**Hand-over note: pallet lifting warehouse robot**

The customer runs a fenced, automated hall. He wants driverless robots that go under a loaded pallet, lift it off its stand and carry it to another. Forklifts block his narrow aisles.

**Load**
- 1000 kg. Its centre is up to 850 mm above the pallet's underside and up to 50 mm off centre.
- Pallets are 1200 or 1400 mm long and 1000 mm wide. Some sag upwards and bear only near their ends.
- Each has a 50 mm code label under its centre, to be read at any heading.

**Stands and floor (fixed)**
- Stands hold the pallet's underside 525 mm above the floor, with 850 mm clear between their legs.
- We need at least 25 mm of air under the pallet when driving in, and at least 25 mm over the stand once lifted.
- Dry concrete, code labels every metre, steps of up to 5 mm at joints.

**Duty**
- 1.5 m/s empty, 0.7 m/s laden. Laden, it must brake from 0.7 m/s within 0.35 m.
- Lift in 5 s. Turn a full load a quarter turn in 6 s.
- In narrow aisles the robot must change direction without swinging the pallet.
- An 8-hour shift on one charge, at a mean draw of 170 W. 48 V system, charging itself at a dock. The contacts must be dead away from it.

**Other points**
- At most 270 kg, for the customer's service hoist.
- Safety to ISO 3691-4. The fence stays.
- The battery must come out without lifting the robot or removing the load-carrying parts.

**Business**
About 400 a year, at a middle price. Our shop is a steel fabricator. There is no money for large injection moulds, and welding is manual, in jigs.

**Design reasoning**

**What the tonne asks for**

The load's centre can stand about 1400 mm above the floor, on a machine that must pass between legs 850 apart. Tipping and braking therefore matter more than plain strength. Four cases size the robot: a hard stop with a tonne, a pallet bearing only on its ends, a quarter turn of the full load, and an empty run with enough grip.

**Reaching 525 mm with a low body**

A low platform could rise all the way to the pallet. From a deck near 286 to 556 that is a stroke of 270, or cranks of 135 throw, which don't fit in a body 245 high. A tall body would fit, but puts covers and steel where only four supports are needed. I choose a low body with a welded pallet frame on top and a lift of 60. The pads stand at 496 lowered and 556 raised, 29 below and 31 above the stand's height.

The body is 950 × 760 over its contact strips. The frame is 1400 × 570 and stands on a turntable, so the body can spin one way while the table turns back and the pallet keeps its heading.

**Grip that grows with the load**

Two driven wheels on one axle through the spin axis turn the robot on the spot. Pressed down by springs alone, they could take about half the empty weight, 235 × 9.81 / 2 = 1150 N, before the casters get too light. At a friction of 0.6, with no rolling drag counted on, that brakes 1235 kg at 0.56 m/s², and 0.7 m/s takes 0.44 m. That fails.

So each drive wheel shares a steel rocker with a rear caster, and the chassis hangs on a pivot 200 behind the axle, two thirds of the way to the caster's swivel. The load then presses each drive wheel down with about 1300 N (1205 kg × 9.81 × 276/476 × 122/322 / 2, with the casters trailing). The rocker's own weight and a 186 N spring on its nose add about 300 N. The spring matters most when empty.

The price is that the pivots are the rear support. With the load central, the front casters lift at (1205 × 9.81 × 0.2 − 2 × 186 × 0.33) / 1357 = 1.65 m/s². With the load 50 aft it is about 1.3. The laden ramp is set to 0.3, and reversing is held to a creep of 0.15 m/s.

Each wheel has a 750 W servo on a 20:1 right-angle gearbox: 2.39 × 20 × 0.85 = 40.6 N m rated. Rolling at 2 % and the ramp need (242 + 370) N × 0.08 / 2 = 24 N m. The gearbox's output bearings are rated for 500 kg, and the wheel brings about 160.

**A lift that rests at both ends**

Screw jacks would give a steady force, but they hold the load on their threads and run into a hard end if a switch fails. Cranks carry the load at dead centre with no motor torque, and an overrun only passes the dead centre.

Two shafts, geared to turn against each other so that side forces cancel, carry four cranks of 30 throw and four links of 78. With about 95 kg of platform, turntable and frame the lift raises 10.7 kN. The worst torque is 10.7 kN × 30 mm × 1.07 = 343 N m. A 750 W servo through 50:1 and 72/18 gives 2.39 × 200 × 0.9 = 430 N m. Half a turn at 45°/s takes 4 s.

The shafts run in spherical roller bearings of 44 kN static rating, which see an estimated 9 kN in a hard stop with the load off centre. Two 25 mm posts in bronze bushes keep the platform square.

**Turning a tonne**

A four-point slewing ring takes the tilting moment in a height of 40 and leaves its middle open. A 400 W servo through 20:1 and 140/20 gives 1.27 × 140 × 0.88 = 156 N m. A 1400 × 1000 load of a tonne has about 247 kg m². With 110 N m it reaches 22°/s in just under a second, so a quarter turn takes about 5 s. The frame's corners then move at 0.3 m/s.

No cable crosses this joint. One camera looks down at the floor codes on the spin axis. Another looks up through a polycarbonate window and a 110 mm square opening in the frame's middle rail, so the label stays in view at any heading. A smooth drum hides the teeth, 4 from the shell's collar. It still reaches 5 below the collar's top at full lift, so no gap opens.

**A frame for pallets that touch only at their ends**

With the load central, each outer rail then takes 2450 N at its end seat. An arched 1400 pallet bears on the pad's outer edge, 242 beyond the edge of the brace's weld. With the load 50 off centre both ways, and a stop across the frame at 1.25 m/s², about the most that the tyres can give, it is about 4200 N. In 30 × 40 × 4 tube that is about 220 MPa, 62 % of the yield of S355. A 30 × 30 × 3 tube would see about 410 MPa at a weld, beyond yield. Rubber pads keep the pallet from sliding.

**What 400 a year allows**

Base, rockers, turning plate and frame are mostly S355, laser cut or sawn and welded in jigs. Seats, bores and most threads that must line up are cut after welding. The lift's walls are aluminium plate with their bearing seats bored in one set-up. Gears are hobbed and case hardened.

The white shell halves and black end covers are thermoformed ABS, which needs only one-sided tools and asks for draft: the walls lean 3°. Only small pieces, such as lamp lenses and tyres, get closed moulds. Motors, gearboxes, casters, slewing ring, bearings and controllers are bought.

**Power, leads and stopping**

The pack is lithium iron phosphate, 48 V × 30 Ah = 1440 Wh, and 1440 / 170 = 8.5 h. Each of the two drives is limited to 27 A of supply, so with the converter the pack gives 59 A, within its 60.

The plus charge contact reaches the pack through a relay that is open at rest. Its coil is fed through a magnetic switch on the robot, which a magnet in the dock closes. Leads to the rockers and platform hang in slack loops. The long runs lie in clips on the base and pass under a pan that keeps them from the gears.

Scanners, strips and stop buttons feed a two-channel safety controller, which also watches wheel and table speeds.

It also listens to the gates. A sender at the fence gives out a coded message while every gate is shut and every key is in its panel. The message comes by wireless LAN and the CAN bus, and the safety controller checks it: if none comes for 0.5 s, the robot stops. Its brakes are shut at most 2 s after that, and it stands about 3 s after the last message. Whoever goes in takes a key, which ends the message, and the gate's lock opens 4 s later. From inside it opens at any time. The message returns only when all keys are back, the gates are shut and a button outside is pressed. Locks, panels and sender are supplied with the robots; until they are fitted to the customer's gates, no robot runs.

**Building and opening it**

Front casters, servo drives and harness go on the base first, then the rockers. The lift is built on the bench between its two walls and set on the base as one piece. Electronics tray, platform, turntable and frame follow. The battery slides in from the rear, and the covers go on last, from the ends, at any height of the lift. To change the battery, the rear cover and two gate screws come off.

**Check against the brief**

- Clearances at the stand: 29 and 31 mm against 25. Driving in is met on a level floor, but missed with the robot on a slab 5 mm above the stand's, which leaves 24. That needs lower pads and a longer crank throw, unless the customer can rule out joints there. Lifted, sag and play under load may take 6 of the 31, but only 1 with the robot on a slab 5 mm below the stand's; they are to be worked out before the throw is set. Width: met, 760 between legs 850 apart. Pallet lengths: met, a centred 1200 pallet still has 38 mm on each end pad.
- Payload: the frame, lift and drives are sized for it; a load test, and a fatigue sum for the rail's weld at the brace, are still to be done. In a hard stop with the load 50 off centre both ways, a front caster carries an estimated 560 kg of its 600. That margin is thin, and on an uneven floor one caster takes more. Stronger front casters or a lower braking limit must be worked out before release.
- Speed: met by gearing, 1.68 m/s at 4000 rpm empty for the 1.5 needed, and 1.26 m/s at the rated 3000 rpm, above the 0.7 needed laden.
- Braking: 0.7² / (2 × 1.0) = 0.25 m at 1 m/s², to be tested on the real floor.
- Lift time: met, 4 s plus short ramps, of the 5 allowed. Quarter turn: about 5 s by calculation, to be tested.
- Change of direction under a still pallet: met by the turntable.
- Label: the view is free; reading through the window is to be tested, as is reading the floor codes at full speed.
- Steps of 5 mm: missed from rest. The front casters carry about 4700 N and need 0.58 of that, 2700 N, where the tyres grip with about 1900. From rest they manage 2 mm. Rolling over 5 is to be tested, and so is turning on the spot across it, which allows no run-up. Where stopping places can be chosen, they must keep the casters off joints; at a fixed stand, or when halted by chance, the robot must back off and take a run-up, at a speed which the first test has to give.
- Shift: missed over the pack's life. A new pack lasts 8.5 h, but after a loss of 6 % of its capacity it needs a top-up at the dock. To last the shift until a fifth is lost, it must hold 170 × 8 / 0.8 = 1700 Wh when new, so 36 Ah; that costs about 3 kg and a larger case, for which room has to be found in the body. The case needs about a fifth more than its 7.1 litres, but has only 6 mm above it to the lowered drum, the cross rib in front, cables at its sides and the charge block behind. The rear of the body has to be laid out anew for it.
- Dead contacts: met, by the open relay in the plus line; the minus contact stays joined to the pack. Battery access: met. Charging itself: the robot's contacts and relay are drawn, the dock isn't yet; docking is to be tested.
- Mass: 235 kg by estimate, within 270; to be weighed.
- ISO 3691-4: to be assessed. The frame overhangs the strips by 225 at each end, and the scanners leave a blind wedge at each flank. That is why the table turns slowly and the fence stays. The scanners find obstacles but aren't rated to protect people, so with them alone someone inside the fence could be struck. Taking a key or opening a gate therefore stops every robot by the safe radio signal, until all keys are back and the gates are shut. Someone who goes in without a key of his own can still be struck. This stays open: it needs scanners rated to protect people and without blind wedges, or a search of the hall before each restart, which the customer has yet to be asked about. The stop, and the signal's reach in the aisles, are to be tested in the hall.
- Price: not costed.

**Next steps**

The model that follows doesn't have these changes yet.

1. Run-up at joints: it holds up the release, as a laden robot could be stranded.
2. Larger pack: it holds up the release too, as 30 Ah lasts the shift only while the pack is nearly new, and a larger case won't go into robots already built.
3. Front casters: stronger ones, or a lower braking limit, must be settled before release.
4. People inside the fence: rated scanners or a search before each restart, to be settled with the customer before release.
5. Clearance at the stand: lower pads and a longer crank throw, unless the customer can rule out joints there.

design.py (build123d, millimetres) builds the pieces and their assembly, and ends with product, the parts list, where each made piece names the folder of its shop programs. Its other words: bodies: what moves as one, the first standing still; joins: how the copies of a body hold; joints: a tree, each at 0 in the pose drawn; stops: copies that meet at the end of a range; loops: pins that close a linkage; couples: gears, screws, belts and cables; rolls: how it runs on the floor; springs: their two ends; cables: drawn only; order: each copy with the way it comes from, and how far; show: about six seconds of the product at work; along: threaded on before the wire is fixed; carries: the load of its use; yearly: how many are made in a year; spec: the ratings, loads, sizes and flows of such a product; drives: what moves each axis; tools: tool points with their payload; unit: two parts of one bought reducer or screw. Part 1 of 4:

FILE: design.py
"""Under-ride pallet lifting robot: two drive wheels that share rockers with the rear casters, two front casters, a crank lift and a turntable with a pallet frame.

 The front is -y; right means +x."""
import functools
import math
import re
from types import SimpleNamespace

from build123d import *


# Body and covers
BODY_L, BODY_W, CLEAR, DECK_Z = 900, 720, 28, 245
NOSE_R, SIDE_R, CORNER_R, SHOULDER_R, LEAN = 1100, 3400, 225, 28, 3
WALL, SEAM = 3, 1.5
FASCIA_TOP, FLANK_Y, FASCIA_R = 198, 178, 30
UPSTAND_R, UPSTAND_H, OPENING_R = 314, 14, 304  # a low collar round the turntable's drum
LAMP_ANGLE, LAMP_Z, LAMP_L, LAMP_H, LAMP_PROUD, LAMP_PLAY = 32, 167, 130, 32, 2, 1.5
LENS_T, LENS_FLANGE, LENS_BOSS_X, LENS_DEPTH = 2.2, (152, 44), 70, 25
LAMP_BOARD, BOARD_T, LAMP_PLUG = (150, 24), 1.6, (-40, -7)
EDGE_Z, EDGE_H, EDGE_OUT, EDGE_R, EDGE_LEAD = 31, 32, 25, 10, (-100, 50)
SCAN_Y, SCAN_Z, SCAN_SLOT = -413, 122, (200, 20)  # a scanner looks out through each fascia
SCANNER, SCANNER_FOOT, SCANNER_SCREW = (50, 50, 34), 48, (18, 15, 30)  # its case; its foot and the screws in its back lie so far under the beam
STOP_ANGLE, STOP_Z, PANEL_HOLE, PEG_R = 64, 145, 22.5, 17  # panel holes for 22 mm controls to IEC 60947-5-1
CONTROL_ANGLE, CONTROL_R, CONTROL_Z, CONTROL_U, CONTROL_WINDOW = 24, 206, 104, 24, (100, 46)  # controls on the chassis, behind the rear fascia
CONTROL_BRACKET, CONTROL_FOOT, CONTROL_TOE = (92, 29, 94), (13, 19), (24, 15)  # the foot's corners are cut off for the caster
BRACKET_W, BRACKET_T, BRACKET_FOOT, BRACKET_TOP, BRACKET_X = 40, 4, 28, 214, 142
BRACKET_U, BRACKET_ROWS, BRACKET_LIP_Z, BRACKET_FOOT_Y = 12, (85, 150), 206, 19

# Base weldment
BASE_Z, BASE_T, BASE_INSET, CAMERA_OPENING = 26, 12, 6, (110, 100)
BASE_TOP = BASE_Z + BASE_T
SPOT_DEPTH, SPOT_PLAY, SPOT_R = 1, 5, 12  # seats for the lift's walls and the pivot brackets, milled in one plane after welding
SPOT_Z = BASE_TOP - SPOT_DEPTH
RIB_X, RIB_T, RIB_H, RIB_FRONT, RIB_END = 153, 10, 38, -390, (60, 15)
CROSS_Y, CROSS_L, CROSS_H, CROSS_T, CROSS_PASS = 155, 424, 56, 15, (131, 30, 22)  # CROSS_Y is its front face, where the long ribs end
FRONT_CASTER, REAR_CASTER = (238, -298), (248, 300)
CASTER_H, CASTER_D, CASTER_TRAIL, CASTER_PLATE, CASTER_BOLTS = 97, 75, 22, (100, 80, 9), (80, 60)
CASTER_WELL, WELL_MOUTH = 142, 100  # a rear caster's well is open to the corner
POT_D, POT_T, LID_D, LID_T = 150, 5, 144, 10

# Drive units. On each side a rocker carries the drive wheel and the rear caster, and the chassis hangs two thirds of the way to the caster.
# The drive wheels take over a quarter of the laden weight and, with the springs, half of the empty one. The pivots are the chassis' rear support:
# with a tonne 1400 above the floor, the front casters stay down to 1.65 m/s2, and to 0.94 with the load 100 aft
WHEEL_D, WHEEL_W, WHEEL_X, TREAD_T, WHEEL_RATIO = 160, 50, 310, 8, 20
AXLE_Z = WHEEL_D / 2
DISC_RECESS_D, DISC_WEB, DISC_PILOT, DISC_BOLTS, DISC_HOLES = 124, (17, 27), 20, 38, (22, 45)
MOTOR_TILT, ROCK = 17, 2
ROCKER_X, ROCKER_T, ROCKER_R, ROCKER_PILOT, ROCKER_BOLTS = 260, 20, 52, 64, 86
PIVOT_X, PIVOT_Y, PIVOT_Z = 272, 2 * REAR_CASTER[1] / 3, 70  # on the line from the wheel to the caster
PIVOT_BOSS, BOSS_PLAY = (36, 44), 0.4  # it runs through the rocker and is faced after welding, so the plate's thickness has no part in the eye's width
PIVOT_BUSH, PIVOT_FLANGE, PIVOT_PLAY = 16.5, (30, 1.5), 0.4
PIVOT_GAP = PIVOT_BOSS[1] + 2 * PIVOT_FLANGE[1] + PIVOT_PLAY
PIVOT_L, PIVOT_W, PIVOT_R, PIVOT_FLOOR, PIVOT_ROUND, PIVOT_SCREW = 80, 46, 20, 4, 12, (32, 15)
CASTER_SEAT, CASTER_SEAT_T = (104, 84), 12
KNEE_R, KNEE_H = 20, 52  # the rocker's tail at its root: inside radius, which ends short of the caster seat's weld, and depth
ROD_AT, ROD_D, ROD_SHOULDER, ROD_HEAD, ROD_L = (ROCKER_X + ROCKER_T / 2, -130), 14, 20, (32, 5), 88
BUFFER_D, BUFFER_H, SPRING_SEAT, SPRING_SEAT_T, SPRING_SEAT_Z = 30, 6, (36, 64), 10, 56
SPRING_D, SPRING_WIRE, SPRING_COILS, SPRING_FREE = 27, 3, 8, 80
SPRING_Z = SPRING_SEAT_Z + SPRING_SEAT_T
SPRING_L = BASE_TOP + ROD_L - ROD_HEAD[1] - SPRING_Z
NOSE_TRAVEL = round((PIVOT_Y - ROD_AT[1] + ROD_SHOULDER / 2) * math.tan(math.radians(ROCK)), 1)

# Crank lift
THROW, LINK_L, SHAFT_Z = 30, 78, 150
STROKE = 2 * THROW
LIFT_MODULE, GEAR_TEETH, PINION_TEETH, LIFT_RATIO, BACKLASH = 2.5, 72, 18, 50, 0.1
SHAFT_X = LIFT_MODULE * GEAR_TEETH / 2
PINION_X = SHAFT_X + LIFT_MODULE * (GEAR_TEETH + PINION_TEETH) / 2
GEAR_Y, GEAR_W, GEAR_HUB, GEAR_BORE, GEAR_HOLES = -87, 25, (58, 16), 30, (36, 54)
GEAR_PHASE = 90 / GEAR_TEETH  # a quarter pitch off the keyway, so that two like gears mesh with their cranks in phase
PINION_Y, PINION_W, PINION_BORE, PINION_TURN, PINION_HUB, PINION_STEP = -89, 29, 22, 15, (35, 14), (38, 1)
PINION_BEARING, HOUSING_FLANGE, HOUSING_SPIGOT, HOUSING_FLAT = (35, 55, 10), (94, 10), 8, 17.5  # ball bearing 6907, beyond the teeth
PINION_END = PINION_W + PINION_STEP[1] + PINION_BEARING[2]
WALL_Y, WALL_T, WALL_TOP, WALL_FOOT, WALL_HALF, WALL_NOTCH = 95, 20, 200, 100, 135, 42
WALL_SCREWS, WALL_DOWELS, WALL_WINDOW, WALL_WINDOW_Z = (-80, 0, 80), (-50, 40), (110, 40), 100
LIFT_PILOT, LIFT_BOLTS, LIFT_ARM = 68, 80, 50
JOURNAL, BEARING_D, BEARING_W, BEARING_SEAT, SHAFT_D, END_PLAY = 25, 52, 23, 18, 36, 0.4  # sealed spherical roller bearing 2205
SHOULDER_Y = WALL_Y + BEARING_SEAT - BEARING_W - END_PLAY / 2
CRANK_Y, CRANK_T, CRANK_R, CRANK_EYE_R = 117, 20, 24, 18
CRANK_HUB, CRANK_WASHER, CRANK_DRAW, SHAFT_THREAD = 19, (34, 5), 0.5, 17  # a washer on the hub's spot face clamps crank, spacer and bearing to the shaft's shoulder
SPACER = (JOURNAL + 7, JOURNAL + 0.2, CRANK_Y - SHOULDER_Y - BEARING_W)
PIN_D, PIN_L, PIN_BUSH_D, LINK_T, LINK_R, LINK_Y = 20, 40, 23, 12, 19, 149  # wrapped bush to ISO 3547 on a hardened pin of 20
CLEVIS_W, CLEVIS_L, CLEVIS_R, CLEVIS_GAP, CLEVIS_SCREW = 44, 40, 18, 14, (12, 13.5)  # the gap takes a link of the thickest plate to EN 10029
KEEPER, KEEPER_T, KEEPER_PITCH, KEEPER_THREAD, KEEPER_PLAY = (46, 24), 3, 33, 11, 0.2  # a plate in a slot of each clevis pin and pivot pin keeps it from walking and turning
PIN_FLAT, PIN_TAIL, PIN_CHAMFER = 6, 6.5, 1  # the slot's floor from the axis, and what stands out of the cheek
PIN_Z = SHAFT_Z + THROW + LINK_L
GUIDE_D, GUIDE_L, GUIDE_Y, GUIDE_PLAY, BUSH_D, BUSH_FLANGE = 25, 160, 139, 0.1, 32, (38, 3)
BLOCK, BLOCK_Z, BLOCK_SCREWS = (80, 46, 60), 136, (56, 32)
GUIDE_SOCKET, GUIDE_SOCKET_SCREW = (76, 44, 25), 26
SENSOR_R, SENSOR_L, SENSOR_GAP = 39, 50, 1.5
PAN_Y, PAN_W, PAN_T, PAN_FLAT, PAN_WING, PAN_SLOPE, PAN_LIPS, PAN_STANDOFF, PAN_SCREW_X = -74.5, 37, 1.5, 111, 35, 25, (12, 46), 15, 30
PLATFORM_Z, PLATFORM_T, PLATFORM_R, PLATFORM_BORE, PLATFORM_LOBE, GEAR_SLOT = 286, 12, 205, 90, 46, (114, GEAR_W + 8)
PLATFORM_TOP = PLATFORM_Z + PLATFORM_T
KEYS = {"gear": (8, 7, 36, 4), "crank": (8, 7, 18, 4), "pinion": (6, 6, 50, 3.5), "turn": (6, 6, 32, 3.5)}  # DIN 6885: width, height, length, depth in the shaft
CRANK_KEYWAY = (8, 7, KEYS["crank"][2] + 8, 4)  # it runs out of the shaft's end, for a key with square ends (form B)

# Turntable
TURN_MODULE, RING_TEETH, TURN_TEETH, TURN_RATIO, TURN_TOOTH = 3, 140, 20, 20, 83
TURN_ANGLE = 360 * TURN_TOOTH / RING_TEETH  # the pinion stands at that tooth of the ring
RING_BORE, RING_RACE, RING_D, RING_H, RING_STEP, RING_TOP, RING_BOLTS = 300, 356, 406, 30, 8, 40, (326, 384)
TURN_Z, TURN_W, TURN_BORE, TURN_PILOT, TURN_BOLTS = PLATFORM_TOP + 7, 22, 20, 60, 70
TURN_R = TURN_MODULE * (RING_TEETH + TURN_TEETH) / 2
ZERO_AT, ZERO_HEAD, RING_DOWEL_DEPTH = (-54, -128), 5.3, 9
ZERO_MARK = (-ZERO_AT[1], ZERO_AT[0])  # it is over the switch with the frame across the body
PLATE_D, PLATE_T = 600, 10
REGISTER_DEPTH, REGISTER_PLAY = 2, 0.2  # a milled recess under the plate takes the gear ring
PLATE_Z = PLATFORM_TOP + RING_TOP - REGISTER_DEPTH
PLATE_TOP = PLATE_Z + PLATE_T
GUARD_H, GUARD_T = 82, 2  # a smooth drum, flush with the plate; it stays in the shell's collar through the whole stroke, 4 from it
WINDOW_D, WINDOW_T, WINDOW_OPENING, WINDOW_BOLTS = 196, 3, 168, 182  # for the load camera

# Pallet frame. Its own x runs along its rails
FRAME = Rot(0, 0, 90)
FRAME_L, FRAME_W, FRAME_TOP, TUBE, TUBE_T, RAIL_H, RAIL_T = 1400, 570, 550, 30, 3, 40, 4
LEG_X, LEG_W, TIE_X, BRACE_ANGLE, BRACE_Z = 120, 40, 410, 30, PLATE_TOP + 22
RAIL_Y, RAIL_Z, TIE_Z = (FRAME_W - TUBE) / 2, FRAME_TOP - RAIL_H / 2, FRAME_TOP - TUBE / 2
SEAT_X, SEAT, SEAT_T, PAD_T, PAD_R, STRIP = 610, (100, 560), 3, 3, 5, (900, 20)
SIGHT, SIGHT_T = 120, 5  # a ring of square tube in the middle rail: the load camera sees the pallet's centre through it
TAB, TAB_T, TAB_Y, TAB_PITCH = (34, 70), 8, 200, 40

# Electrics
BATTERY, BATTERY_Y, BATTERY_PLAY, TRAY_T, TRAY_L, TRAY_LIP = (230, 208, 148), 280, 1, 2, 200, (100, 14)
STRAP_Y, STRAP_W, STRAP_SCREWS = 225, 70, (266, 44)
STRAP_H = BATTERY[2] + BATTERY_PLAY
BATTERY_PAD, BATTERY_PAD_T, BATTERY_PAD_Z = (200, 40), 8, 68  # the gate squeezes it to 6
GATE, GATE_T, GATE_LIP, GATE_SCREW = (228, 54), 6, 30, (66, 428)
GATE_Y = BATTERY_Y + BATTERY[1] / 2
DRIVE_AT, CONTACTOR_AT, FUSE_AT, CONVERTER_AT, SPEAKER_AT = (46, -270), (68, -388), (160, 322), (232, -183), (-232, -180)
SHELF, SHELF_Y, SHELF_T, STANDOFF_H, STANDOFF_AT = (264, 186), -273, 6, 80, (196, 168)
SHELF_TOP = BASE_TOP + STANDOFF_H + SHELF_T
CONTROLLER_AT, SAFETY_AT, BOARD_AT, ANTENNA_AT = (-62, -248), (-48, -324), (64, -272), [(-120, -330), (40, -352)]
IO_BOARD, IO_HOLES, IO_SPACER = (110, 120), (100, 110), 10
BOARD_PLUGS = {"supply": (36, 49), "drives": (14, 49), "safety": (-10, 49), "controller": (-34, 49),
               "front left lamp": (-34, -52), "rear left lamp": (-17, -52), "front right lamp": (0, -52), "rear right lamp": (17, -52), "sounder": (34, -52),
               "top switch": (48, -24), "bottom switch": (48, -9), "zero switch": (48, 6)}
CHARGE_BLOCK, CHARGE_Y, CHARGE_X, CHARGE_Z, CHARGE_SCREW_X, CONTACT = (96, 26, 64), 427, 26, 88, 34, (30, 10, 44)
CHARGE_FOOT, CHARGE_THREAD = BASE_TOP + GATE_T, 24
CHARGE_TOP = CHARGE_FOOT + CHARGE_BLOCK[2]
RELAY_AT, DOCK_Z, DOCK_L = (-86, 408), 74, 37
PERCH_BAR, PERCH_SCREW_X, PERCH_THREAD = (88, 22), 37, 15  # the rear scanner's plate, on the charge block
NUT_H, LUG_T, LUG_L = 6.8, 2, 22
CAMERA_Z, LOAD_CAMERA_Z, CAMERA_SCREW_X, SMALL_T = 150, 200, 14, 3  # both on the turntable's axis, back to back
CAMERA_BRACKET, CAMERA_BRACKET_SCREW = (44, WALL_Y + 22, 24), (12, 17)
REAR_SCAN_Z = CHARGE_TOP + SMALL_T + SCANNER_FOOT
CLAMP, CLAMP_REACH, CLAMP_PITCH, CLAMP_SCREW, CLAMP_THREAD = (25, 32, 6), 12, 14, 9, 12
WHEEL_CLAMP_Y, LIFT_CLAMP_Y, MOTOR_LEAD, ENCODER_LEAD = 43, -107, 8, 6
CLIP, CLIP_T, CLIP_SCREW = (42, 10, 26), 2, 11
BASE_CLIPS = [(s * x, y) for s in (1, -1) for x, y in ((121, -30), (121, 76), (140, 268))]
SERVO_750 = SimpleNamespace(side=80, pilot=70, bolts=90, shaft=19, stick=32, key=6, screw=5, stator=80, brake=38, encoder=27, rotor=42)  # servo flange 80
SERVO_400 = SimpleNamespace(side=60, pilot=50, bolts=70, shaft=14, stick=28, key=5, screw=4, stator=68, brake=33, encoder=24, rotor=32)  # servo flange 60
# Bought electric units: length, width and height of the case, and the places of the M4 screws in its foot
DRIVE = SimpleNamespace(size=(84, 126, 38), screws=[(-35, -69), (35, -69), (-35, 69), (35, 69)])
CONTACTOR = SimpleNamespace(size=(44, 44, 42), screws=[(-28, 0), (28, 0)])
RELAY = SimpleNamespace(size=(32, 24, 38), screws=[(-22, 0), (22, 0)])
FUSE = SimpleNamespace(size=(20, 52, 18), screws=[(0, -32), (0, 32)])
CONVERTER = SimpleNamespace(size=(100, 64, 30), screws=[(-56, 0), (56, 0)])
SPEAKER = SimpleNamespace(size=(54, 54, 26), screws=[(-33, 0), (33, 0)])
CONTROLLER = SimpleNamespace(size=(110, 84, 34), screws=[(-61, 0), (61, 0)])
SAFETY = SimpleNamespace(size=(84, 44, 30), screws=[(-48, 0), (48, 0)])

# Fasteners and fits
PITCH = {3: 0.5, 4: 0.7, 5: 0.8, 6: 1, 8: 1.25, 10: 1.5}
CORE = {3: 2.5, 4: 3.3, 5: 4.2, 6: 5, 8: 6.8, 10: 8.5}
PASS = {3: 3.4, 4: 4.5, 5: 5.5, 6: 6.6, 8: 9, 10: 11}
SOCKET = {3: 2.5, 4: 3, 5: 4, 6: 5, 8: 6, 10: 8}
CAP_HEAD = {3: 5.5, 4: 7, 5: 8.5, 6: 10, 8: 13, 10: 16}
BUTTON_HEAD = {3: 5.7, 4: 7.6, 5: 9.5, 6: 10.5, 8: 14}
PIVOT_THREAD, WALL_THREAD, CLEVIS_THREAD, GUIDE_THREAD, DOWEL_DEPTH, SUNK_HEAD = 21, 23, 11, 22, 13, 2.24
DOWEL_D, SLIP, RUN, LEAD_IN = 8, 0.02, 0.06, 0.5
K5, M6, CUP_PRESS = 0.01, 0.01, 0.04  # oversize of a bearing's journal, of a dowel, and of a bought bush before it is pressed in
DOWEL_TIGHT, DOWEL_FREE = {6: 5.98, 8: 7.98}, {6: 6.1, 8: 8.1}  # reamers for the piece that keeps a dowel, and for the one that is set on it
PIN_SEAT, GUIDE_SEAT = PIN_D - 0.06, GUIDE_D - GUIDE_PLAY - 0.04  # bored for the press of a crank pin and of a guide post

UP, DOWN, RIGHT, LEFT, FRONT, REAR = (0, 0, 1), (0, 0, -1), (1, 0, 0), (-1, 0, 0), (0, -1, 0), (0, 1, 0)
ON, UNDER = (Align.CENTER, Align.CENTER, Align.MIN), (Align.CENTER, Align.CENTER, Align.MAX)
CUT = Mode.SUBTRACT
SIDES, QUARTERS = (1, -1), [(1, -1), (-1, -1), (1, 1), (-1, 1)]
ENDS = (Rot(0, 0, 0), Rot(0, 0, 180))


def sin(angle):
    return math.sin(math.radians(angle))


def cos(angle):
    return math.cos(math.radians(angle))


def tan(angle):
    return math.tan(math.radians(angle))


def at(origin, z_dir=UP, x_dir=None):
    """A place with its z along z_dir."""
    return Plane(origin=origin, x_dir=x_dir, z_dir=z_dir).location


def circle_of(diameter, count, start=0):
    return [(diameter / 2 * cos(start + 360 * k / count), diameter / 2 * sin(start + 360 * k / count)) for k in range(count)]


def corners_of(length, width, x=0, y=0):
    return [(x + i * length / 2, y + j * width / 2) for i, j in QUARTERS]


def raised(points, z):
    return [(x, y, z) for x, y in points]


def shifted(points, place):
    return [(x + place[0], y + place[1]) for x, y in points]


# The plan of the body is made of arcs: nose, corner and side. These are their centres in the front right quarter.
NOSE_C, SIDE_C = Vector(0, NOSE_R - BODY_L / 2), Vector(BODY_W / 2 - SIDE_R, 0)
SPAN = SIDE_C - NOSE_C
CORNER_TURN = math.degrees(math.acos((SPAN.length ** 2 + (NOSE_R - CORNER_R) ** 2 - (SIDE_R - CORNER_R) ** 2) / (2 * SPAN.length * (NOSE_R - CORNER_R))))
CORNER_C = NOSE_C + SPAN.normalized().rotate(Axis.Z, CORNER_TURN) * (NOSE_R - CORNER_R)


def facing(centre, angle, side=1):
    """At the centre of an arc of the plan, with -y pointing out through the cover."""
    return Pos(side * centre.X, centre.Y) * Rot(0, 0, side * angle)


def on_skin(arc, radius, z):
    """On the covers' outer face at height z, with z along its normal and y up the wall."""
    return arc * Pos(0, -radius + (z - CLEAR) * tan(LEAN), z) * Rot(90 - LEAN, 0, 0)


def on_nose(x, z):
    return on_skin(facing(NOSE_C, math.degrees(math.asin(x / NOSE_R))), NOSE_R, z)


def on_corner(side, z, angle=LAMP_ANGLE):
    return on_skin(facing(CORNER_C, angle, side), CORNER_R, z)


def bracket_place(centre, radius, angle, side):
    """A cover bracket stands on the base with both edges of its upright against the curved cover."""
    inset = WALL + (BASE_TOP - CLEAR) * tan(LEAN) + (BRACKET_W / 2) ** 2 / (2 * (radius - 15))
    return facing(centre, angle, side) * Pos(0, inset - radius, BASE_TOP)


def on_upright(u, z, out=0):
    """On a cover bracket's upright, u from its middle at height z."""
    return Rot(-LEAN, 0, 0) * Pos(u, -out, (z - BASE_TOP) / cos(LEAN)) * Rot(90, 0, 0)


NOSE_BRACKETS = [bracket_place(NOSE_C, NOSE_R, math.degrees(math.asin(BRACKET_X / NOSE_R)), s) for s in SIDES]
SIDE_BRACKETS = [bracket_place(SIDE_C, SIDE_R, math.degrees(math.acos(FLANK_Y / SIDE_R)), s) for s in SIDES]
BRACKETS = [end * place for end in ENDS for place in NOSE_BRACKETS + SIDE_BRACKETS]
FASCIA_SCREWS = [*(b * on_upright(s * BRACKET_U, z, WALL + 0.17) for s, b in zip(SIDES, NOSE_BRACKETS) for z in BRACKET_ROWS),
                 *(b * on_upright(-s * BRACKET_U, z, WALL + 0.05) for s, b in zip(SIDES, SIDE_BRACKETS) for z in BRACKET_ROWS)]
SHELL_SCREWS = [*(b * on_upright(0, BRACKET_LIP_Z, WALL + 0.19) for b in NOSE_BRACKETS),
                *(b * on_upright(s * BRACKET_U, z, WALL + 0.05) for s, b in zip(SIDES, SIDE_BRACKETS) for z in BRACKET_ROWS)]
BRACKET_FEET = [b * Pos(s * BRACKET_U, BRACKET_FOOT_Y, BRACKET_T) for b in BRACKETS for s in SIDES]
BRACKET_HOLES = [on_upright(0, BRACKET_LIP_Z), *(on_upright(s * BRACKET_U, z) for s in SIDES for z in BRACKET_ROWS)]
EDGE_HOLE = on_nose(*EDGE_LEAD)
STOP_HOLE = on_corner(1, STOP_Z, STOP_ANGLE)
CONTROL_WINDOWS = [on_corner(s, CONTROL_Z, CONTROL_ANGLE) for s in SIDES]
CONTROL_BRACKETS = [ENDS[1] * facing(CORNER_C, CONTROL_ANGLE, -s) * Pos(0, -CONTROL_R, BASE_TOP) for s in SIDES]
CONTROL_HOLES = [at((s * CONTROL_U, 0, CONTROL_Z - BASE_TOP), FRONT, RIGHT) for s in SIDES]
CONTROL_FEET = [b * Pos(s * CONTROL_FOOT[0], CONTROL_FOOT[1], SMALL_T) for b in CONTROL_BRACKETS for s in SIDES]
LAMPS = [end * on_corner(s, LAMP_Z) for end in ENDS for s in SIDES]

# Places of the gearboxes (z along the output shaft), and of each motor on its gearbox (z along the motor's shaft)
WHEEL_GEARBOXES = [at((s * ROCKER_X, 0, AXLE_Z), (s, 0, 0), (0, cos(MOTOR_TILT), sin(MOTOR_TILT))) for s in SIDES]
LIFT_GEARBOX = at((PINION_X, -WALL_Y - WALL_T, SHAFT_Z), REAR, UP)
TURN_AT = (TURN_R * cos(TURN_ANGLE), TURN_R * sin(TURN_ANGLE))
TURN_GEARBOX = at((*TURN_AT, PLATFORM_Z), UP, FRONT)
WHEEL_INPUT, LIFT_INPUT, TURN_INPUT = at((110, 0, -54), LEFT, DOWN), at((0, 0, -100), UP, FRONT), at((76, 0, -84), LEFT, REAR)

# Hole patterns that two pieces share
CASTERS = [(s * x, y) for x, y in (FRONT_CASTER, REAR_CASTER) for s in SIDES]
RODS = [(s * ROD_AT[0], ROD_AT[1]) for s in SIDES]
PIVOT_SCREWS, PIVOT_DOWELS = corners_of(2 * PIVOT_SCREW[0], 2 * PIVOT_SCREW[1]), [(s * PIVOT_SCREW[0], 0) for s in SIDES]
KEEPER_SCREWS = [(s * KEEPER_PITCH / 2, 0) for s in SIDES]
PIVOT_SCREWS_AT, PIVOT_DOWELS_AT = ([(s * (PIVOT_X + x), PIVOT_Y + y) for s in SIDES for x, y in holes] for holes in (PIVOT_SCREWS, PIVOT_DOWELS))
SPOTS = [*((0, j * (WALL_Y + WALL_T / 2), 2 * (WALL_FOOT + SPOT_PLAY), WALL_T + 2 * SPOT_PLAY) for j in (-1, 1)),  # middle, length and width
         *((s * PIVOT_X, PIVOT_Y, PIVOT_L + 2 * SPOT_PLAY, PIVOT_W + 2 * SPOT_PLAY) for s in SIDES)]
WALL_SCREWS_AT = [(x, j * (WALL_Y + WALL_T / 2)) for j in (-1, 1) for x in WALL_SCREWS]
WALL_DOWELS_AT = [(-j * x, j * (WALL_Y + WALL_T / 2)) for j in (-1, 1) for x in WALL_DOWELS]
CLEVISES = [(s * SHAFT_X, j * LINK_Y) for s in SIDES for j in (-1, 1)]
CLEVIS_SCREWS = [(s * CLEVIS_SCREW[0], s * CLEVIS_SCREW[1]) for s in SIDES]
CLEVIS_SCREWS_AT = [p for place in CLEVISES for p in shifted(CLEVIS_SCREWS, place)]
GUIDES = [(0, -GUIDE_Y), (0, GUIDE_Y)]
GUIDE_SOCKET_SCREWS = [(s * GUIDE_SOCKET_SCREW, y) for _, y in GUIDES for s in SIDES]
PAN_SCREWS = [(s * PAN_SCREW_X, PAN_Y) for s in SIDES]
CLIP_SCREWS = shifted(BASE_CLIPS, (0, CLIP_SCREW))
TABS = [(i * (LEG_X + (LEG_W + TAB[0]) / 2), j * TAB_Y) for i, j in QUARTERS]
TAB_SCREWS = [(y + j * TAB_PITCH / 2, x) for x, y in TABS for j in SIDES]
DRIVES, FUSES = ([(s * x, y) for s in SIDES] for x, y in (DRIVE_AT, FUSE_AT))
BASE_UNITS = [(DRIVE, DRIVES[0]), (DRIVE, DRIVES[1]), (CONTACTOR, CONTACTOR_AT), (CONVERTER, CONVERTER_AT), (SPEAKER, SPEAKER_AT), (FUSE, FUSES[0]), (FUSE, FUSES[1])]
BASE_UNIT_SCREWS = [p for unit, place in BASE_UNITS for p in shifted(unit.screws, place)]
SHELF_UNIT_SCREWS = shifted(CONTROLLER.screws, CONTROLLER_AT) + shifted(SAFETY.screws, SAFETY_AT)
STANDOFFS = corners_of(*STANDOFF_AT, 0, SHELF_Y)
BOARD_SCREWS = corners_of(*IO_HOLES, *BOARD_AT)
SHELF_THREADS = ((4, SHELF_UNIT_SCREWS), (3, BOARD_SCREWS), (6, ANTENNA_AT))
SCANNER_BACK = SCAN_Y + SCANNER[1] / 2
SCANNER_FEET = [(s * 14, SCANNER_BACK + 20) for s in SIDES]
SCANNER_THREADS = [*(at((s * SCANNER_SCREW[0], SCANNER[1] / 2, -SCANNER_SCREW[2]), REAR) for s in SIDES), *(at((s * SCANNER_SCREW[0], SCANNER_SCREW[1], -SCANNER_FOOT), DOWN) for s in SIDES)]  # back, foot
CHARGE_SCREWS, PERCH_SCREWS = ([(s * x, CHARGE_Y) for s in SIDES] for x in (CHARGE_SCREW_X, PERCH_SCREW_X))
RELAY_SCREWS = shifted(RELAY.screws, RELAY_AT)
BATTERY_SCREWS = corners_of(*STRAP_SCREWS, 0, STRAP_Y)
GATE_SCREWS = [(s * GATE_SCREW[0], GATE_SCREW[1]) for s in SIDES]
BASE_SUNK = ((8, PIVOT_SCREWS_AT), (10, WALL_SCREWS_AT))
BASE_DOWELS = ((6, PIVOT_DOWELS_AT), (DOWEL_D, WALL_DOWELS_AT))
BASE_THREADS = ((4, BASE_UNIT_SCREWS + CLIP_SCREWS), (5, [(p.position.X, p.position.Y) for p in BRACKET_FEET + CONTROL_FEET] + STANDOFFS + SCANNER_FEET + PAN_SCREWS),
                (6, BATTERY_SCREWS + GATE_SCREWS), (8, RODS))
RING_DOWELS_AT = circle_of(RING_BORE - 6.1, 4, 15)  # they centre the slewing ring by its bore
CLAMP_THREADS = [at((y + j * CLAMP_SCREW, RIB_H, RIB_T / 2), REAR) for y in (WHEEL_CLAMP_Y, LIFT_CLAMP_Y) for j in SIDES]
TURN_SCREWS_AT = shifted(circle_of(TURN_BOLTS, 4, 45), TURN_AT)
BLOCK_SCREWS_AT = corners_of(*BLOCK_SCREWS, 0, BLOCK_Z + BLOCK[2] / 2 - SPOT_Z)
LIFT_SCREWS = circle_of(LIFT_BOLTS, 4)  # the last lies behind the lift gear; the others hold the pinion's housing too
LIFT_SCREWS_AT = shifted(LIFT_SCREWS, (PINION_X, SHAFT_Z - SPOT_Z))
WINDOW_SCREWS = circle_of(WINDOW_BOLTS, 4, 45)


# Features that many pieces have. Each works in the BuildPart and at the Locations from which it is called.
def bore(d, depth):
    Cylinder(d / 2, depth, align=UNDER, mode=CUT)


def tapped(d, depth):
    """A blind thread, drilled three pitches deeper."""
    bore(d, depth)
    bore(CORE[d], depth + 3 * PITCH[d])


def sunk(d, mouth):
    """A 90 degree countersink or lead-in from the diameter mouth down to d."""
    Cone(d / 2, mouth / 2, (mouth - d) / 2, align=UNDER, mode=CUT)


def seat(d, depth):
    """A bore that something fits, with its lead-in."""
    bore(d, depth)
    sunk(d, d + 2 * LEAD_IN)


def turned(points, mode=Mode.ADD):
    """Revolves a closed outline of (diameter, z) points about z."""
    with BuildSketch(Plane.XZ) as section:
        Polygon(*[(d / 2, z) for d, z in points], align=None)
    revolve(section.sketch, Axis.Z, mode=mode)


def outline(points, radius=0):
    """A polygon with rounded corners."""
    with BuildSketch() as sketch:
        Polygon(*points, align=None)
        if radius:
            fillet(sketch.vertices(), radius)
    return sketch.sketch


def bent_section(points, thickness, radius):
    """The section of a strip whose middle line runs through the points, bent with that inside radius."""
    points = [Vector(p) for p in points]
    lefts = [(b - a).normalized().rotate(Axis.Z, 90) for a, b in zip(points, points[1:])]
    mitres = [(a + b) / (1 + a.dot(b)) * (thickness / 2) for a, b in zip(lefts[:1] + lefts, lefts + lefts[-1:])]
    with BuildSketch() as sketch:
        Polygon(*[p + m for p, m in zip(points, mitres)], *[p - m for p, m in zip(points[::-1], mitres[::-1])], align=None)
        for p, m, a, b in zip(points[1:-1], mitres[1:-1], lefts, lefts[1:]):
            inward = m * math.copysign(1, a.cross(b).Z)
            fillet(sketch.vertices().sort_by_distance(p + inward)[0], radius)
            fillet(sketch.vertices().sort_by_distance(p - inward)[0], radius + thickness)
    return sketch.sketch


def gear_section(module, teeth, phase=0):
    """Involute teeth of 20 degrees, the first one at the angle phase."""
    pitch_r = module * teeth / 2
    base_r, tip_r, root_r = pitch_r * cos(20), pitch_r + module, pitch_r - 1.25 * module

    def flank(r, k, side):
        roll = math.acos(min(base_r / r, 1))
        half = (math.pi * module / 2 - BACKLASH) / (2 * pitch_r) + tan(20) - math.radians(20) - math.tan(roll) + roll
        angle = phase + 360 * k / teeth + side * math.degrees(half)
        return r * cos(angle), r * sin(angle)

    low = max(base_r, root_r)
    edges = []
    for k in range(teeth):
        for side in SIDES:
            edges.append(Edge.make_three_point_arc(*(flank(r, k, side) for r in (low, (low + tip_r) / 2, tip_r))))
            if low > root_r:
                edges.append(Edge.make_line(flank(root_r, k, side), flank(low, k, side)))
        edges.append(Edge.make_line(flank(tip_r, k, -1), flank(tip_r, k, 1)))
        edges.append(Edge.make_line(flank(root_r, k, 1), flank(root_r, k + 1, -1)))
    return Face(Wire(edges))


def keyway_top(d, key):
    """From the axis to the bottom of a hub's keyway."""
    return d / 2 + key[1] - key[3] + 0.3


def hub_keyway(d, key, length):
    Box(keyway_top(d, key), key[0], length, align=(Align.MIN, Align.CENTER, Align.MIN), mode=CUT)


def key_place(d, key, z):
    """The floor of a shaft's keyway on its +x side."""
    return at((d / 2 - key[3], 0, z), RIGHT, UP)


def shaft_keyway(d, key, z):
    with BuildSketch(Plane(key_place(d, key, z))) as slot:
        SlotOverall(key[2], key[0])
    extrude(slot.sketch, key[1], mode=CUT)


# Covers
def plan(inset):
    """The body's outline, inset by that much."""
    nose = CORNER_C + (CORNER_C - NOSE_C).normalized() * (CORNER_R - inset)
    side = CORNER_C + (CORNER_C - SIDE_C).normalized() * (CORNER_R - inset)
    with BuildSketch() as sketch:
        with BuildLine():
            for k in SIDES:
                ThreePointArc((-nose.X, k * nose.Y), (0, -k * (BODY_L / 2 - inset)), (nose.X, k * nose.Y))
                ThreePointArc((k * side.X, side.Y), (k * (BODY_W / 2 - inset), 0), (k * side.X, -side.Y))
            for i, j in QUARTERS:
                RadiusArc((i * nose.X, j * nose.Y), (i * side.X, j * side.Y), -i * j * (CORNER_R - inset))
        make_face()
    return sketch.sketch


@functools.cache
def hull(inset, bottom=CLEAR):
    """The whole body as one solid, inset by that much: leaning walls, round shoulder, deck and upstand."""
    deck = DECK_Z - inset
    foot = Pos(0, 0, bottom) * plan(inset + (bottom - CLEAR) * tan(LEAN))
    with BuildPart() as part:
        extrude(foot, deck - bottom, dir=UP, taper=LEAN)
        fillet(part.faces().sort_by(Axis.Z)[-1].edges(), SHOULDER_R - inset)
        with Locations((0, 0, deck)):
            Cone(UPSTAND_R - inset, UPSTAND_R - inset - UPSTAND_H * tan(LEAN), UPSTAND_H, align=ON)
        rings = [e for e in part.edges().filter_by(GeomType.CIRCLE) if e.is_closed]
        fillet(max(rings, key=lambda e: e.arc_center.Z), 7 - inset)
        fillet(min(rings, key=lambda e: e.arc_center.Z), 4 + inset)
    return part.part


def fascia_field(gap):
    """Seen from the side, the field that the white shell leaves to the fascia, less the seam."""
    with BuildSketch(Plane.YZ) as sketch:
        with Locations((-FLANK_Y + SEAM / 2 - gap, FASCIA_TOP - gap)):
            RectangleRounded(BODY_L / 2, DECK_Z, FASCIA_R - gap, align=(Align.MAX, Align.MAX))
    return sketch.sketch


def make_shell():
    outer, inner, field = hull(0), hull(WALL, CLEAR - 2), fascia_field(0)
    with BuildPart() as part:
        add(outer)
        add(inner, mode=CUT)
        split(bisect_by=Plane.XZ.offset(SEAM / 2), keep=Keep.TOP)  # front and rear halves
        extrude(field, BODY_W, both=True, mode=CUT)
        with Locations((0, 0, DECK_Z + 2 * UPSTAND_H)):
            bore(2 * OPENING_R, 2 * UPSTAND_H)
        with Locations(*[p * Pos(0, 0, 1) for p in SHELL_SCREWS]):
            bore(5, 2 * WALL)
    return part.part


@functools.cache
def fascia_band():
    """What both fascias have: the band round the body's end, its lamp windows, and holes for screws, stop button and the edge's lead."""
    outer, inner, field = hull(0), hull(WALL, CLEAR - 2), fascia_field(SEAM)
    with BuildPart() as part:
        add(outer)
        add(inner, mode=CUT)
        extrude(field, BODY_W, both=True, mode=Mode.INTERSECT)
        with BuildSketch(*[Plane(on_corner(s, LAMP_Z)) for s in SIDES]):
            SlotOverall(LAMP_L + LAMP_PLAY, LAMP_H + LAMP_PLAY)
        extrude(amount=LENS_DEPTH, both=True, mode=CUT)
        with Locations(*[p * Pos(0, 0, 1) for p in FASCIA_SCREWS]):
            bore(5, 2 * WALL)
        for d, place in ((8, EDGE_HOLE), (PANEL_HOLE, STOP_HOLE)):
            with Locations(place * Pos(0, 0, 1)):
                bore(d, 2 * WALL)
    return part.part


def make_front_fascia():
    band = fascia_band()
    with BuildPart() as part:
        add(band)
        with BuildSketch(Plane(on_nose(0, SCAN_Z))):  # the scanner's slot
            SlotOverall(*SCAN_SLOT)
        extrude(amount=LENS_DEPTH, both=True, mode=CUT)
    return part.part


def make_rear_fascia():
    band = fascia_band()
    with BuildPart() as part:
        add(band)
        with BuildSketch(*[Plane(window) for window in CONTROL_WINDOWS]):
            SlotOverall(*CONTROL_WINDOW)
        extrude(amount=LENS_DEPTH, both=True, mode=CUT)
        with BuildSketch(Plane(on_nose(0, REAR_SCAN_Z))):  # the scanner's slot
            SlotOverall(*SCAN_SLOT)
        extrude(amount=LENS_DEPTH, both=True, mode=CUT)
        with Locations(*[on_nose(0, CHARGE_Z) * Pos(s * CHARGE_X, 0, 1) for s in SIDES]):
            bore(CONTACT[0] + 4, 2 * WALL)
    return part.part


def corner_cone(offset):
    """In a lamp's own frame: all that lies inside the body's corner, grown by offset."""
    with BuildPart() as part:
        with Locations(on_corner(1, LAMP_Z).inverse() * Pos(CORNER_C.X, CORNER_C.Y, CLEAR) * Rot(0, 0, 90)):
            Cone(CORNER_R + offset, CORNER_R + offset - DECK_Z * tan(LEAN), DECK_Z, align=ON)
    return part.part


def lens_body(inset):
    """The part of a lens that stands through the fascia, or with an inset the room in it."""
    face = corner_cone(LAMP_PROUD - inset)
    with BuildPart() as part:
        with BuildSketch(Plane.XY.offset(-LENS_DEPTH)):
            SlotOverall(LAMP_L + 0.6 - 2 * inset, LAMP_H + 0.6 - 2 * inset)
        extrude(amount=2 * LENS_DEPTH, taper=1)
        add(face, mode=Mode.INTERSECT)
    return part.part


def make_lamp_lens():
    body, room, flange_front, flange_back = lens_body(0), lens_body(LENS_T), corner_cone(-WALL - 0.1), corner_cone(-WALL - 0.1 - LENS_T)
    with BuildPart() as bosses:  # for the lamp board
        with Locations(*[(s * LENS_BOSS_X, 0, -LENS_DEPTH) for s in SIDES]):
            Cone(3, 3.25, LENS_DEPTH / 2, align=ON)
        add(flange_front, mode=Mode.INTERSECT)
    with BuildPart() as part:
        with BuildSketch(Plane.XY.offset(-LENS_DEPTH)):  # the flange is bonded behind the fascia
            RectangleRounded(*LENS_FLANGE, 6)
        extrude(amount=2 * LENS_DEPTH)
        add(flange_front, mode=Mode.INTERSECT)
        add(body)
        add(flange_back, mode=CUT)
        add(room, mode=CUT)
        add(bosses.part)
        with Locations(*[at((s * LENS_BOSS_X, 0, -LENS_DEPTH), DOWN) for s in SIDES]):
            bore(2.4, 8.5)
    return part.part


def make_lamp_board():
    with BuildPart() as part:
        with BuildSketch():
            RectangleRounded(*LAMP_BOARD, 2)
            with Locations(*[(s * LENS_BOSS_X, 0) for s in SIDES]):
                Circle(1.6, mode=CUT)
        extrude(amount=BOARD_T)
    return part.part


def make_safety_edge():
    foot, body = Pos(0, 0, EDGE_Z) * plan(-EDGE_OUT), hull(-0.05)
    with BuildPart() as part:
        extrude(foot, EDGE_H, dir=UP)
        fillet([e for e in part.edges() if e.geom_type == GeomType.CIRCLE], EDGE_R)
        add(body, mode=CUT)
        split(bisect_by=Plane.XZ.offset(FLANK_Y + 4), keep=Keep.TOP)
    return part.part


def make_cover_bracket():
    height, half = BRACKET_TOP - BASE_TOP, BRACKET_T / 2
    heel = (half / cos(LEAN) + half * tan(LEAN), half)
    section = Plane.YZ * bent_section([(BRACKET_FOOT, half), heel, (heel[0] + (height - half) * tan(LEAN), height)], BRACKET_T, BRACKET_T)
    with BuildPart() as part:
        extrude(section, BRACKET_W / 2, both=True)
        with Locations(*[(s * BRACKET_U, BRACKET_FOOT_Y, BRACKET_T) for s in SIDES]):
            bore(PASS[5], BRACKET_T)
        with Locations(*BRACKET_HOLES):
            bore(4, BRACKET_T)
    return part.part


# Base weldment
def base_outline():
    shape, outward = plan(BASE_INSET), math.degrees(math.atan2(REAR_CASTER[0] - CORNER_C.X, REAR_CASTER[1] + CORNER_C.Y))
    with BuildSketch() as sketch:
        add(shape)
        for s in SIDES:
            with Locations((s * (ROCKER_X + 92), 0)):  # the wheel's well
                RectangleRounded(200, WHEEL_D + 16, 12, mode=CUT)
            with Locations((s * (ROCKER_X + 3), 0)):  # under the gearbox
                RectangleRounded(200, 2 * ROCKER_R + 12, 24, mode=CUT)
            with Locations(Pos(s * REAR_CASTER[0], REAR_CASTER[1]) * Rot(0, 0, -s * outward)):
                Rectangle(WELL_MOUTH, CASTER_WELL, align=(Align.CENTER, Align.MIN), mode=CUT)
        RectangleRounded(*CAMERA_OPENING, 15, mode=CUT)
        for d, places in ((POT_D - 2 * POT_T, CASTERS[:2]), (CASTER_WELL, CASTERS[2:]), (40, [SPEAKER_AT])):
            with Locations(*places):
                Circle(d / 2, mode=CUT)
    return sketch.sketch


def make_base_plate():
    shape = base_outline()
    with BuildPart() as part:
        extrude(shape, BASE_T, dir=UP)
        with BuildSketch(Plane.XY.offset(BASE_T)):
            for x, y, length, width in SPOTS:
                with Locations((x, y)):
                    RectangleRounded(length, width, SPOT_R)
        extrude(amount=-SPOT_DEPTH, mode=CUT)
        for d, places in BASE_SUNK:
            with Locations(*[at((x, y, 0), DOWN) for x, y in places]):
                bore(PASS[d], BASE_T)
                sunk(PASS[d], SUNK_HEAD * d)
        for d, places in (*BASE_THREADS, *((DOWEL_TIGHT[d], places) for d, places in BASE_DOWELS)):
            with Locations(*raised(places, BASE_T)):
                bore(d, BASE_T)
    return part.part


def make_long_rib():
    shape = outline([(RIB_FRONT, 0), (CROSS_Y, 0), (CROSS_Y, RIB_H), (RIB_FRONT + RIB_END[0], RIB_H), (RIB_FRONT, RIB_END[1])])
    with BuildPart() as part:
        extrude(shape, RIB_T)
        with Locations(*CLAMP_THREADS):
            tapped(4, CLAMP_THREAD)
    return part.part


def make_cross_rib():
    """It takes the load from the lift out to the two pivots. The cables to the rear pass under its two arches."""
    half, (x, width, height) = CROSS_L / 2, CROSS_PASS
    shape = outline([(-half, 0), (half, 0), (half, RIB_END[1]), (x + width / 2, CROSS_H), (-x - width / 2, CROSS_H), (-half, RIB_END[1])])
    with BuildPart() as part:
        with BuildSketch():
            add(shape)
            with Locations(*[(s * x, 0) for s in SIDES]):
                RectangleRounded(width, 2 * height, 6, mode=CUT)
        extrude(amount=CROSS_T)
    return part.part


def make_caster_pot():
    with BuildPart() as part:
        with BuildSketch():
            Circle(POT_D / 2)
            Circle(POT_D / 2 - POT_T, mode=CUT)
        extrude(amount=CASTER_H - BASE_TOP)
    return part.part


def make_pot_lid():
    with BuildPart() as part:
        with BuildSketch():
            Circle(LID_D / 2)
            Circle(9, mode=CUT)
        extrude(amount=LID_T)
        with Locations(*raised(corners_of(*CASTER_BOLTS), LID_T)):
            bore(8, LID_T)
    return part.part


# Casters: plate and fork have their origin on the floor under the swivel. They are screwed on from below
SWIVEL_Z = CASTER_H - CASTER_PLATE[2] - 4


def make_caster_plate():
    with BuildPart() as part:
        with BuildSketch(Plane.XY.offset(CASTER_H)):
            RectangleRounded(*CASTER_PLATE[:2], 10)
            with GridLocations(*CASTER_BOLTS, 2, 2):
                Circle(PASS[8] / 2, mode=CUT)
        extrude(amount=-CASTER_PLATE[2])
        turned([(d, SWIVEL_Z + z) for d, z in ((0, 4), (70, 4), (70, 0), (20, 0), (20, -4), (30, -4), (30, -6), (0, -6))])
    return part.part


def make_caster_fork():
    axle = CASTER_D / 2
    blade = Plane.YZ * outline([(-28, SWIVEL_Z - 7), (34, SWIVEL_Z - 7), (CASTER_TRAIL + 14, axle - 12), (CASTER_TRAIL - 14, axle - 12)])
    with BuildPart() as part:
        turned([(d, SWIVEL_Z + z) for d, z in ((0, -8), (70, -8), (74, -6), (74, -0.1), (0, -0.1))])
        extrude(blade, 5, both=True)
        turned([(d, SWIVEL_Z + z) for d, z in ((0, 0), (20.1, 0), (20.1, -3.9), (30.1, -3.9), (30.1, -6.1), (0, -6.1))], CUT)
        with Locations(at((0, CASTER_TRAIL, axle), RIGHT)):
            Cylinder(6.05, 20, mode=CUT)
    return part.part


def make_caster_wheel():
    """Twin wheels on their axle, about z."""
    half = [(12, 5.1), (24, 5.1), (26, 6), (CASTER_D - 4, 6), (CASTER_D, 8), (CASTER_D, 28), (CASTER_D - 4, 30), (56, 30), (54, 27), (18, 27), (18, 30), (0, 30)]
    with BuildPart() as part:
        turned([(d, -z) for d, z in half[::-1]] + half)
    return part.part


# Servo motors: the flange's face is z = 0, the plugs are on +x
def servo_section(servo):
    with BuildSketch() as sketch:
        Rectangle(servo.side, servo.side)
        with Locations(*circle_of(servo.bolts + 14, 4, 45)):
            Circle(8 + servo.screw, mode=CUT)
    return sketch.sketch


def servo_plugs(servo):
    """The middles of the power plug and of the encoder plug."""
    return (servo.side / 2 + 8, 0, 20 - servo.stator), (servo.side / 2 + 6, 0, -servo.stator - servo.brake - servo.encoder / 2)


def servo_stator(servo):
    section = servo_section(servo)
    with BuildPart() as part:
        extrude(section, -servo.stator)
        with BuildSketch():
            RectangleRounded(servo.side, servo.side, 6)
            with Locations(*circle_of(servo.bolts, 4, 45)):
                Circle(PASS[servo.screw] / 2, mode=CUT)
        extrude(amount=-8)
        Cylinder(servo.pilot / 2 - SLIP, 3, align=ON)
        with Locations(servo_plugs(servo)[0]):
            Box(16, 24, 20)
        turned([(0, 3), (servo.shaft + 0.1, 3), (servo.shaft + 0.1, -12), (servo.rotor + 1, -12), (servo.rotor + 1, 6 - servo.stator),
                (servo.shaft + 0.1, 6 - servo.stator), (servo.shaft + 0.1, -servo.stator), (0, -servo.stator)], CUT)
    return part.part


def servo_rotor(servo):
    disc, end = -servo.stator - 20, -servo.stator - servo.brake - 10
    with BuildPart() as part:
        turned([(0, servo.stick), (servo.shaft - 1, servo.stick), (servo.shaft, servo.stick - 0.5), (servo.shaft, -12.1), (servo.rotor, -12.1), (servo.rotor, 6.1 - servo.stator),
                (servo.shaft, 6.1 - servo.stator), (servo.shaft, disc), (servo.pilot - 14, disc), (servo.pilot - 14, disc - 4), (8, disc - 4), (8, end), (30, end), (30, end - 1.5), (0, end - 1.5)])
        with BuildSketch(Plane(at((0, 0, servo.stick / 2 + 3), RIGHT, UP))):  # the key, as it comes fitted
            SlotOverall(servo.stick - 10, servo.key)
        extrude(amount=servo.shaft / 2 + 0.4 * servo.key)
    return part.part


def servo_brake(servo):
    section = Pos(0, 0, -servo.stator) * servo_section(servo)
    with BuildPart() as part:
        extrude(section, -servo.brake)
        with Locations((0, 0, -servo.stator)):
            bore(servo.shaft + 1, servo.brake)
        with Locations((0, 0, -servo.stator - 19.7)):
            bore(servo.pilot - 12, 4.6)
    return part.part


def servo_encoder(servo):
    top = -servo.stator - servo.brake
    with BuildPart() as part:
        with Locations((0, 0, top)):
            Cylinder(servo.side / 2 - 4, servo.encoder, align=UNDER)
        fillet(part.edges().sort_by(Axis.Z)[0], 4)
        with Locations(Pos(servo_plugs(servo)[1]) * Pos(-4, 0, 0)):
            Box(20, 20, 14)
        with Locations((0, 0, top)):
            bore(34, 14)
    return part.part


def make_stator_750():
    return servo_stator(SERVO_750)


def make_rotor_750():
    return servo_rotor(SERVO_750)


def make_brake_750():
    return servo_brake(SERVO_750)


def make_encoder_750():
    return servo_encoder(SERVO_750)


def make_stator_400():
    return servo_stator(SERVO_400)


def make_rotor_400():
    return servo_rotor(SERVO_400)


def make_brake_400():
    return servo_brake(SERVO_400)


def make_encoder_400():
    return servo_encoder(SERVO_400)

# Gearboxes: the mounting face is z = 0; the input shaft lies in the frame of its motor
def motor_adapter(servo, place, neck, reach=24):
    """Adds the neck and flange that take the motor, with the room for the input shaft."""
    with Locations(place):
        Cylinder(servo.side / 2 - 3, neck, align=ON)
    with BuildSketch(Plane(place)) as flange:
        RectangleRounded(servo.side, servo.side, 6)
    extrude(flange.sketch, 16)
    with Locations(place * Rot(180, 0, 0)):
        bore(servo.pilot, 4)
        bore(servo.shaft + 8, 5)
        with Locations((0, 0, -4.9)):
            bore(servo.shaft + 12.1, servo.stick + 0.2)
        bore(servo.shaft - 2.9, neck + reach)
        with Locations(*circle_of(servo.bolts, 4, 45)):
            bore(servo.screw, 12)


def input_shaft(servo, reach):
    with BuildPart() as part:
        turned([(servo.shaft, 5), (servo.shaft + 12, 5), (servo.shaft + 12, servo.stick + 5), (servo.shaft - 3, servo.stick + 5), (servo.shaft - 3, reach), (0, reach), (0, servo.stick + 1), (servo.shaft, servo.stick + 1)])
        hub_keyway(servo.shaft, (servo.key, servo.key, 0, 0.6 * servo.key), servo.stick + 1)
    return part.part


WHEEL_FACE = WHEEL_X - WHEEL_W / 2 + DISC_WEB[0] - ROCKER_X


def make_wheel_gearbox():
    with BuildPart() as part:
        with BuildSketch():
            Rectangle(ROCKER_BOLTS, ROCKER_BOLTS)
            Circle(ROCKER_R, mode=Mode.INTERSECT)
        extrude(amount=-94)
        chamfer(part.faces().sort_by(Axis.Z)[0].edges(), 3)
        turned([(0, 0), (ROCKER_PILOT - 2 * SLIP, 0), (ROCKER_PILOT - 2 * SLIP, 10), (ROCKER_PILOT - 2, 11), (0, 11)])
        motor_adapter(SERVO_750, WHEEL_INPUT, 68)
        turned([(0, 12), (52.1, 12), (52.1, -14.9), (66.1, -14.9), (66.1, -30.1), (40.1, -30.1), (40.1, -80.1), (0, -80.1)], CUT)
        with Locations(*circle_of(ROCKER_BOLTS, 4, 45)):
            bore(8, 18)
    return part.part


def make_wheel_gearbox_input():
    return input_shaft(SERVO_750, 89)


def make_wheel_gearbox_output():
    with BuildPart() as part:
        turned([(0, WHEEL_FACE + 8), (DISC_PILOT - 1, WHEEL_FACE + 8), (DISC_PILOT - SLIP, WHEEL_FACE + 7.5), (DISC_PILOT - SLIP, WHEEL_FACE), (52, WHEEL_FACE), (52, -15), (66, -15), (66, -30), (40, -30), (40, -80), (0, -80)])
        with Locations(*raised(circle_of(DISC_BOLTS, 8), WHEEL_FACE)):
            bore(6, 13)
    return part.part


LIFT_SEAT, TURN_SEAT = PINION_Y + WALL_Y + WALL_T, TURN_Z - PLATFORM_Z  # from the gearbox's face to the pinion's teeth
LIFT_TIP, TURN_TIP = LIFT_SEAT + PINION_END, TURN_SEAT + TURN_W
LIFT_KEY, TURN_KEY = ((d, KEYS[key], (seat - PINION_HUB[1] + tip) / 2) for d, key, seat, tip in ((PINION_BORE, "pinion", LIFT_SEAT, LIFT_TIP), (TURN_BORE, "turn", TURN_SEAT, TURN_TIP)))


def keyed_end(d, seat, tip):
    """(diameter, z) of an output shaft, from its tip, which stays short of the pinion's end, to the shoulder under the pinion's hub."""
    return [(0, tip - 0.5), (d - 1, tip - 0.5), (d - SLIP, tip - 1), (d - SLIP, seat - PINION_HUB[1]), (30, seat - PINION_HUB[1])]


def make_lift_gearbox():
    with BuildPart() as part:
        turned([(0, 10), (LIFT_PILOT - 1, 10), (LIFT_PILOT - SLIP, 9.5), (LIFT_PILOT - SLIP, 0), (90, 0), (90, -28), (86, -28), (86, -56), (90, -56), (90, -76), (0, -76)])
        motor_adapter(SERVO_750, LIFT_INPUT, 30)
        turned([(0, 10), (30.1, 10), (30.1, -19.9), (66.1, -19.9), (66.1, -48.1), (0, -48.1)], CUT)
        with Locations(*LIFT_SCREWS):
            bore(6, 13)
    return part.part


def make_lift_gearbox_input():
    return input_shaft(SERVO_750, 68)


def make_lift_gearbox_output():
    with BuildPart() as part:
        turned(keyed_end(PINION_BORE, LIFT_SEAT, LIFT_TIP) + [(30, -20), (66, -20), (66, -48), (16.2, -48), (16.2, -31.8), (0, -31.8)])
        shaft_keyway(*LIFT_KEY)
        with Locations((0, 0, LIFT_TIP - 0.5)):
            bore(6, 16)
    return part.part


def make_turn_gearbox():
    with BuildPart() as part:
        turned([(0, 3), (TURN_PILOT - 1, 3), (TURN_PILOT - SLIP, 2.5), (TURN_PILOT - SLIP, 0), (80, 0), (80, -20), (77, -20), (77, -38), (80, -38), (80, -46), (0, -46)])
        with BuildSketch(Plane.XY.offset(-46)):
            RectangleRounded(80, 80, 10)
        extrude(amount=-76)
        motor_adapter(SERVO_400, TURN_INPUT, 37, 32)
        turned([(0, 3), (30.1, 3), (30.1, -14.9), (56.1, -14.9), (56.1, -40.1), (20.1, -40.1), (20.1, -108.1), (0, -108.1)], CUT)
        with Locations(*circle_of(TURN_BOLTS, 4, 45)):
            bore(6, 11)
    return part.part


def make_turn_gearbox_input():
    return input_shaft(SERVO_400, 65)


def make_turn_gearbox_output():
    with BuildPart() as part:
        turned(keyed_end(TURN_BORE, TURN_SEAT, TURN_TIP) + [(30, -15), (56, -15), (56, -40), (20, -40), (20, -108), (0, -108)])
        shaft_keyway(*TURN_KEY)
        with Locations((0, 0, TURN_TIP - 0.5)):
            bore(6, 16)
    return part.part


# Drive unit
DISC_D = WHEEL_D - 2 * TREAD_T
DISC_PROFILE = [(DISC_PILOT, DISC_WEB[0] + LEAD_IN), (DISC_PILOT + 2 * LEAD_IN, DISC_WEB[0]), (DISC_RECESS_D - 4, DISC_WEB[0]), (DISC_RECESS_D, DISC_WEB[0] - 2), (DISC_RECESS_D, 0), (DISC_D, 0),
                (DISC_D, WHEEL_W), (DISC_RECESS_D, WHEEL_W), (DISC_RECESS_D, DISC_WEB[1] + 2), (DISC_RECESS_D - 4, DISC_WEB[1]), (DISC_PILOT, DISC_WEB[1])]


def make_wheel_disc():
    """z = 0 is its inboard face."""
    with BuildPart() as part:
        turned(DISC_PROFILE)
        with Locations((0, 0, DISC_WEB[1])):
            with PolarLocations(DISC_BOLTS / 2, 8):
                bore(PASS[6], DISC_WEB[1])
            with PolarLocations(DISC_HOLES[1], 6):
                bore(DISC_HOLES[0], DISC_WEB[1])
    return part.part


def make_tyre():
    with BuildPart() as part:
        turned([(DISC_D, 0), (WHEEL_D - 6, 0), (WHEEL_D - 1, 3), (WHEEL_D, WHEEL_W / 2), (WHEEL_D - 1, WHEEL_W - 3), (WHEEL_D - 6, WHEEL_W), (DISC_D, WHEEL_W)])
    return part.part


def ring(outer, inner, height):
    with BuildPart() as part:
        with BuildSketch():
            Circle(outer / 2)
            Circle(inner / 2, mode=CUT)
        extrude(amount=height)
    return part.part
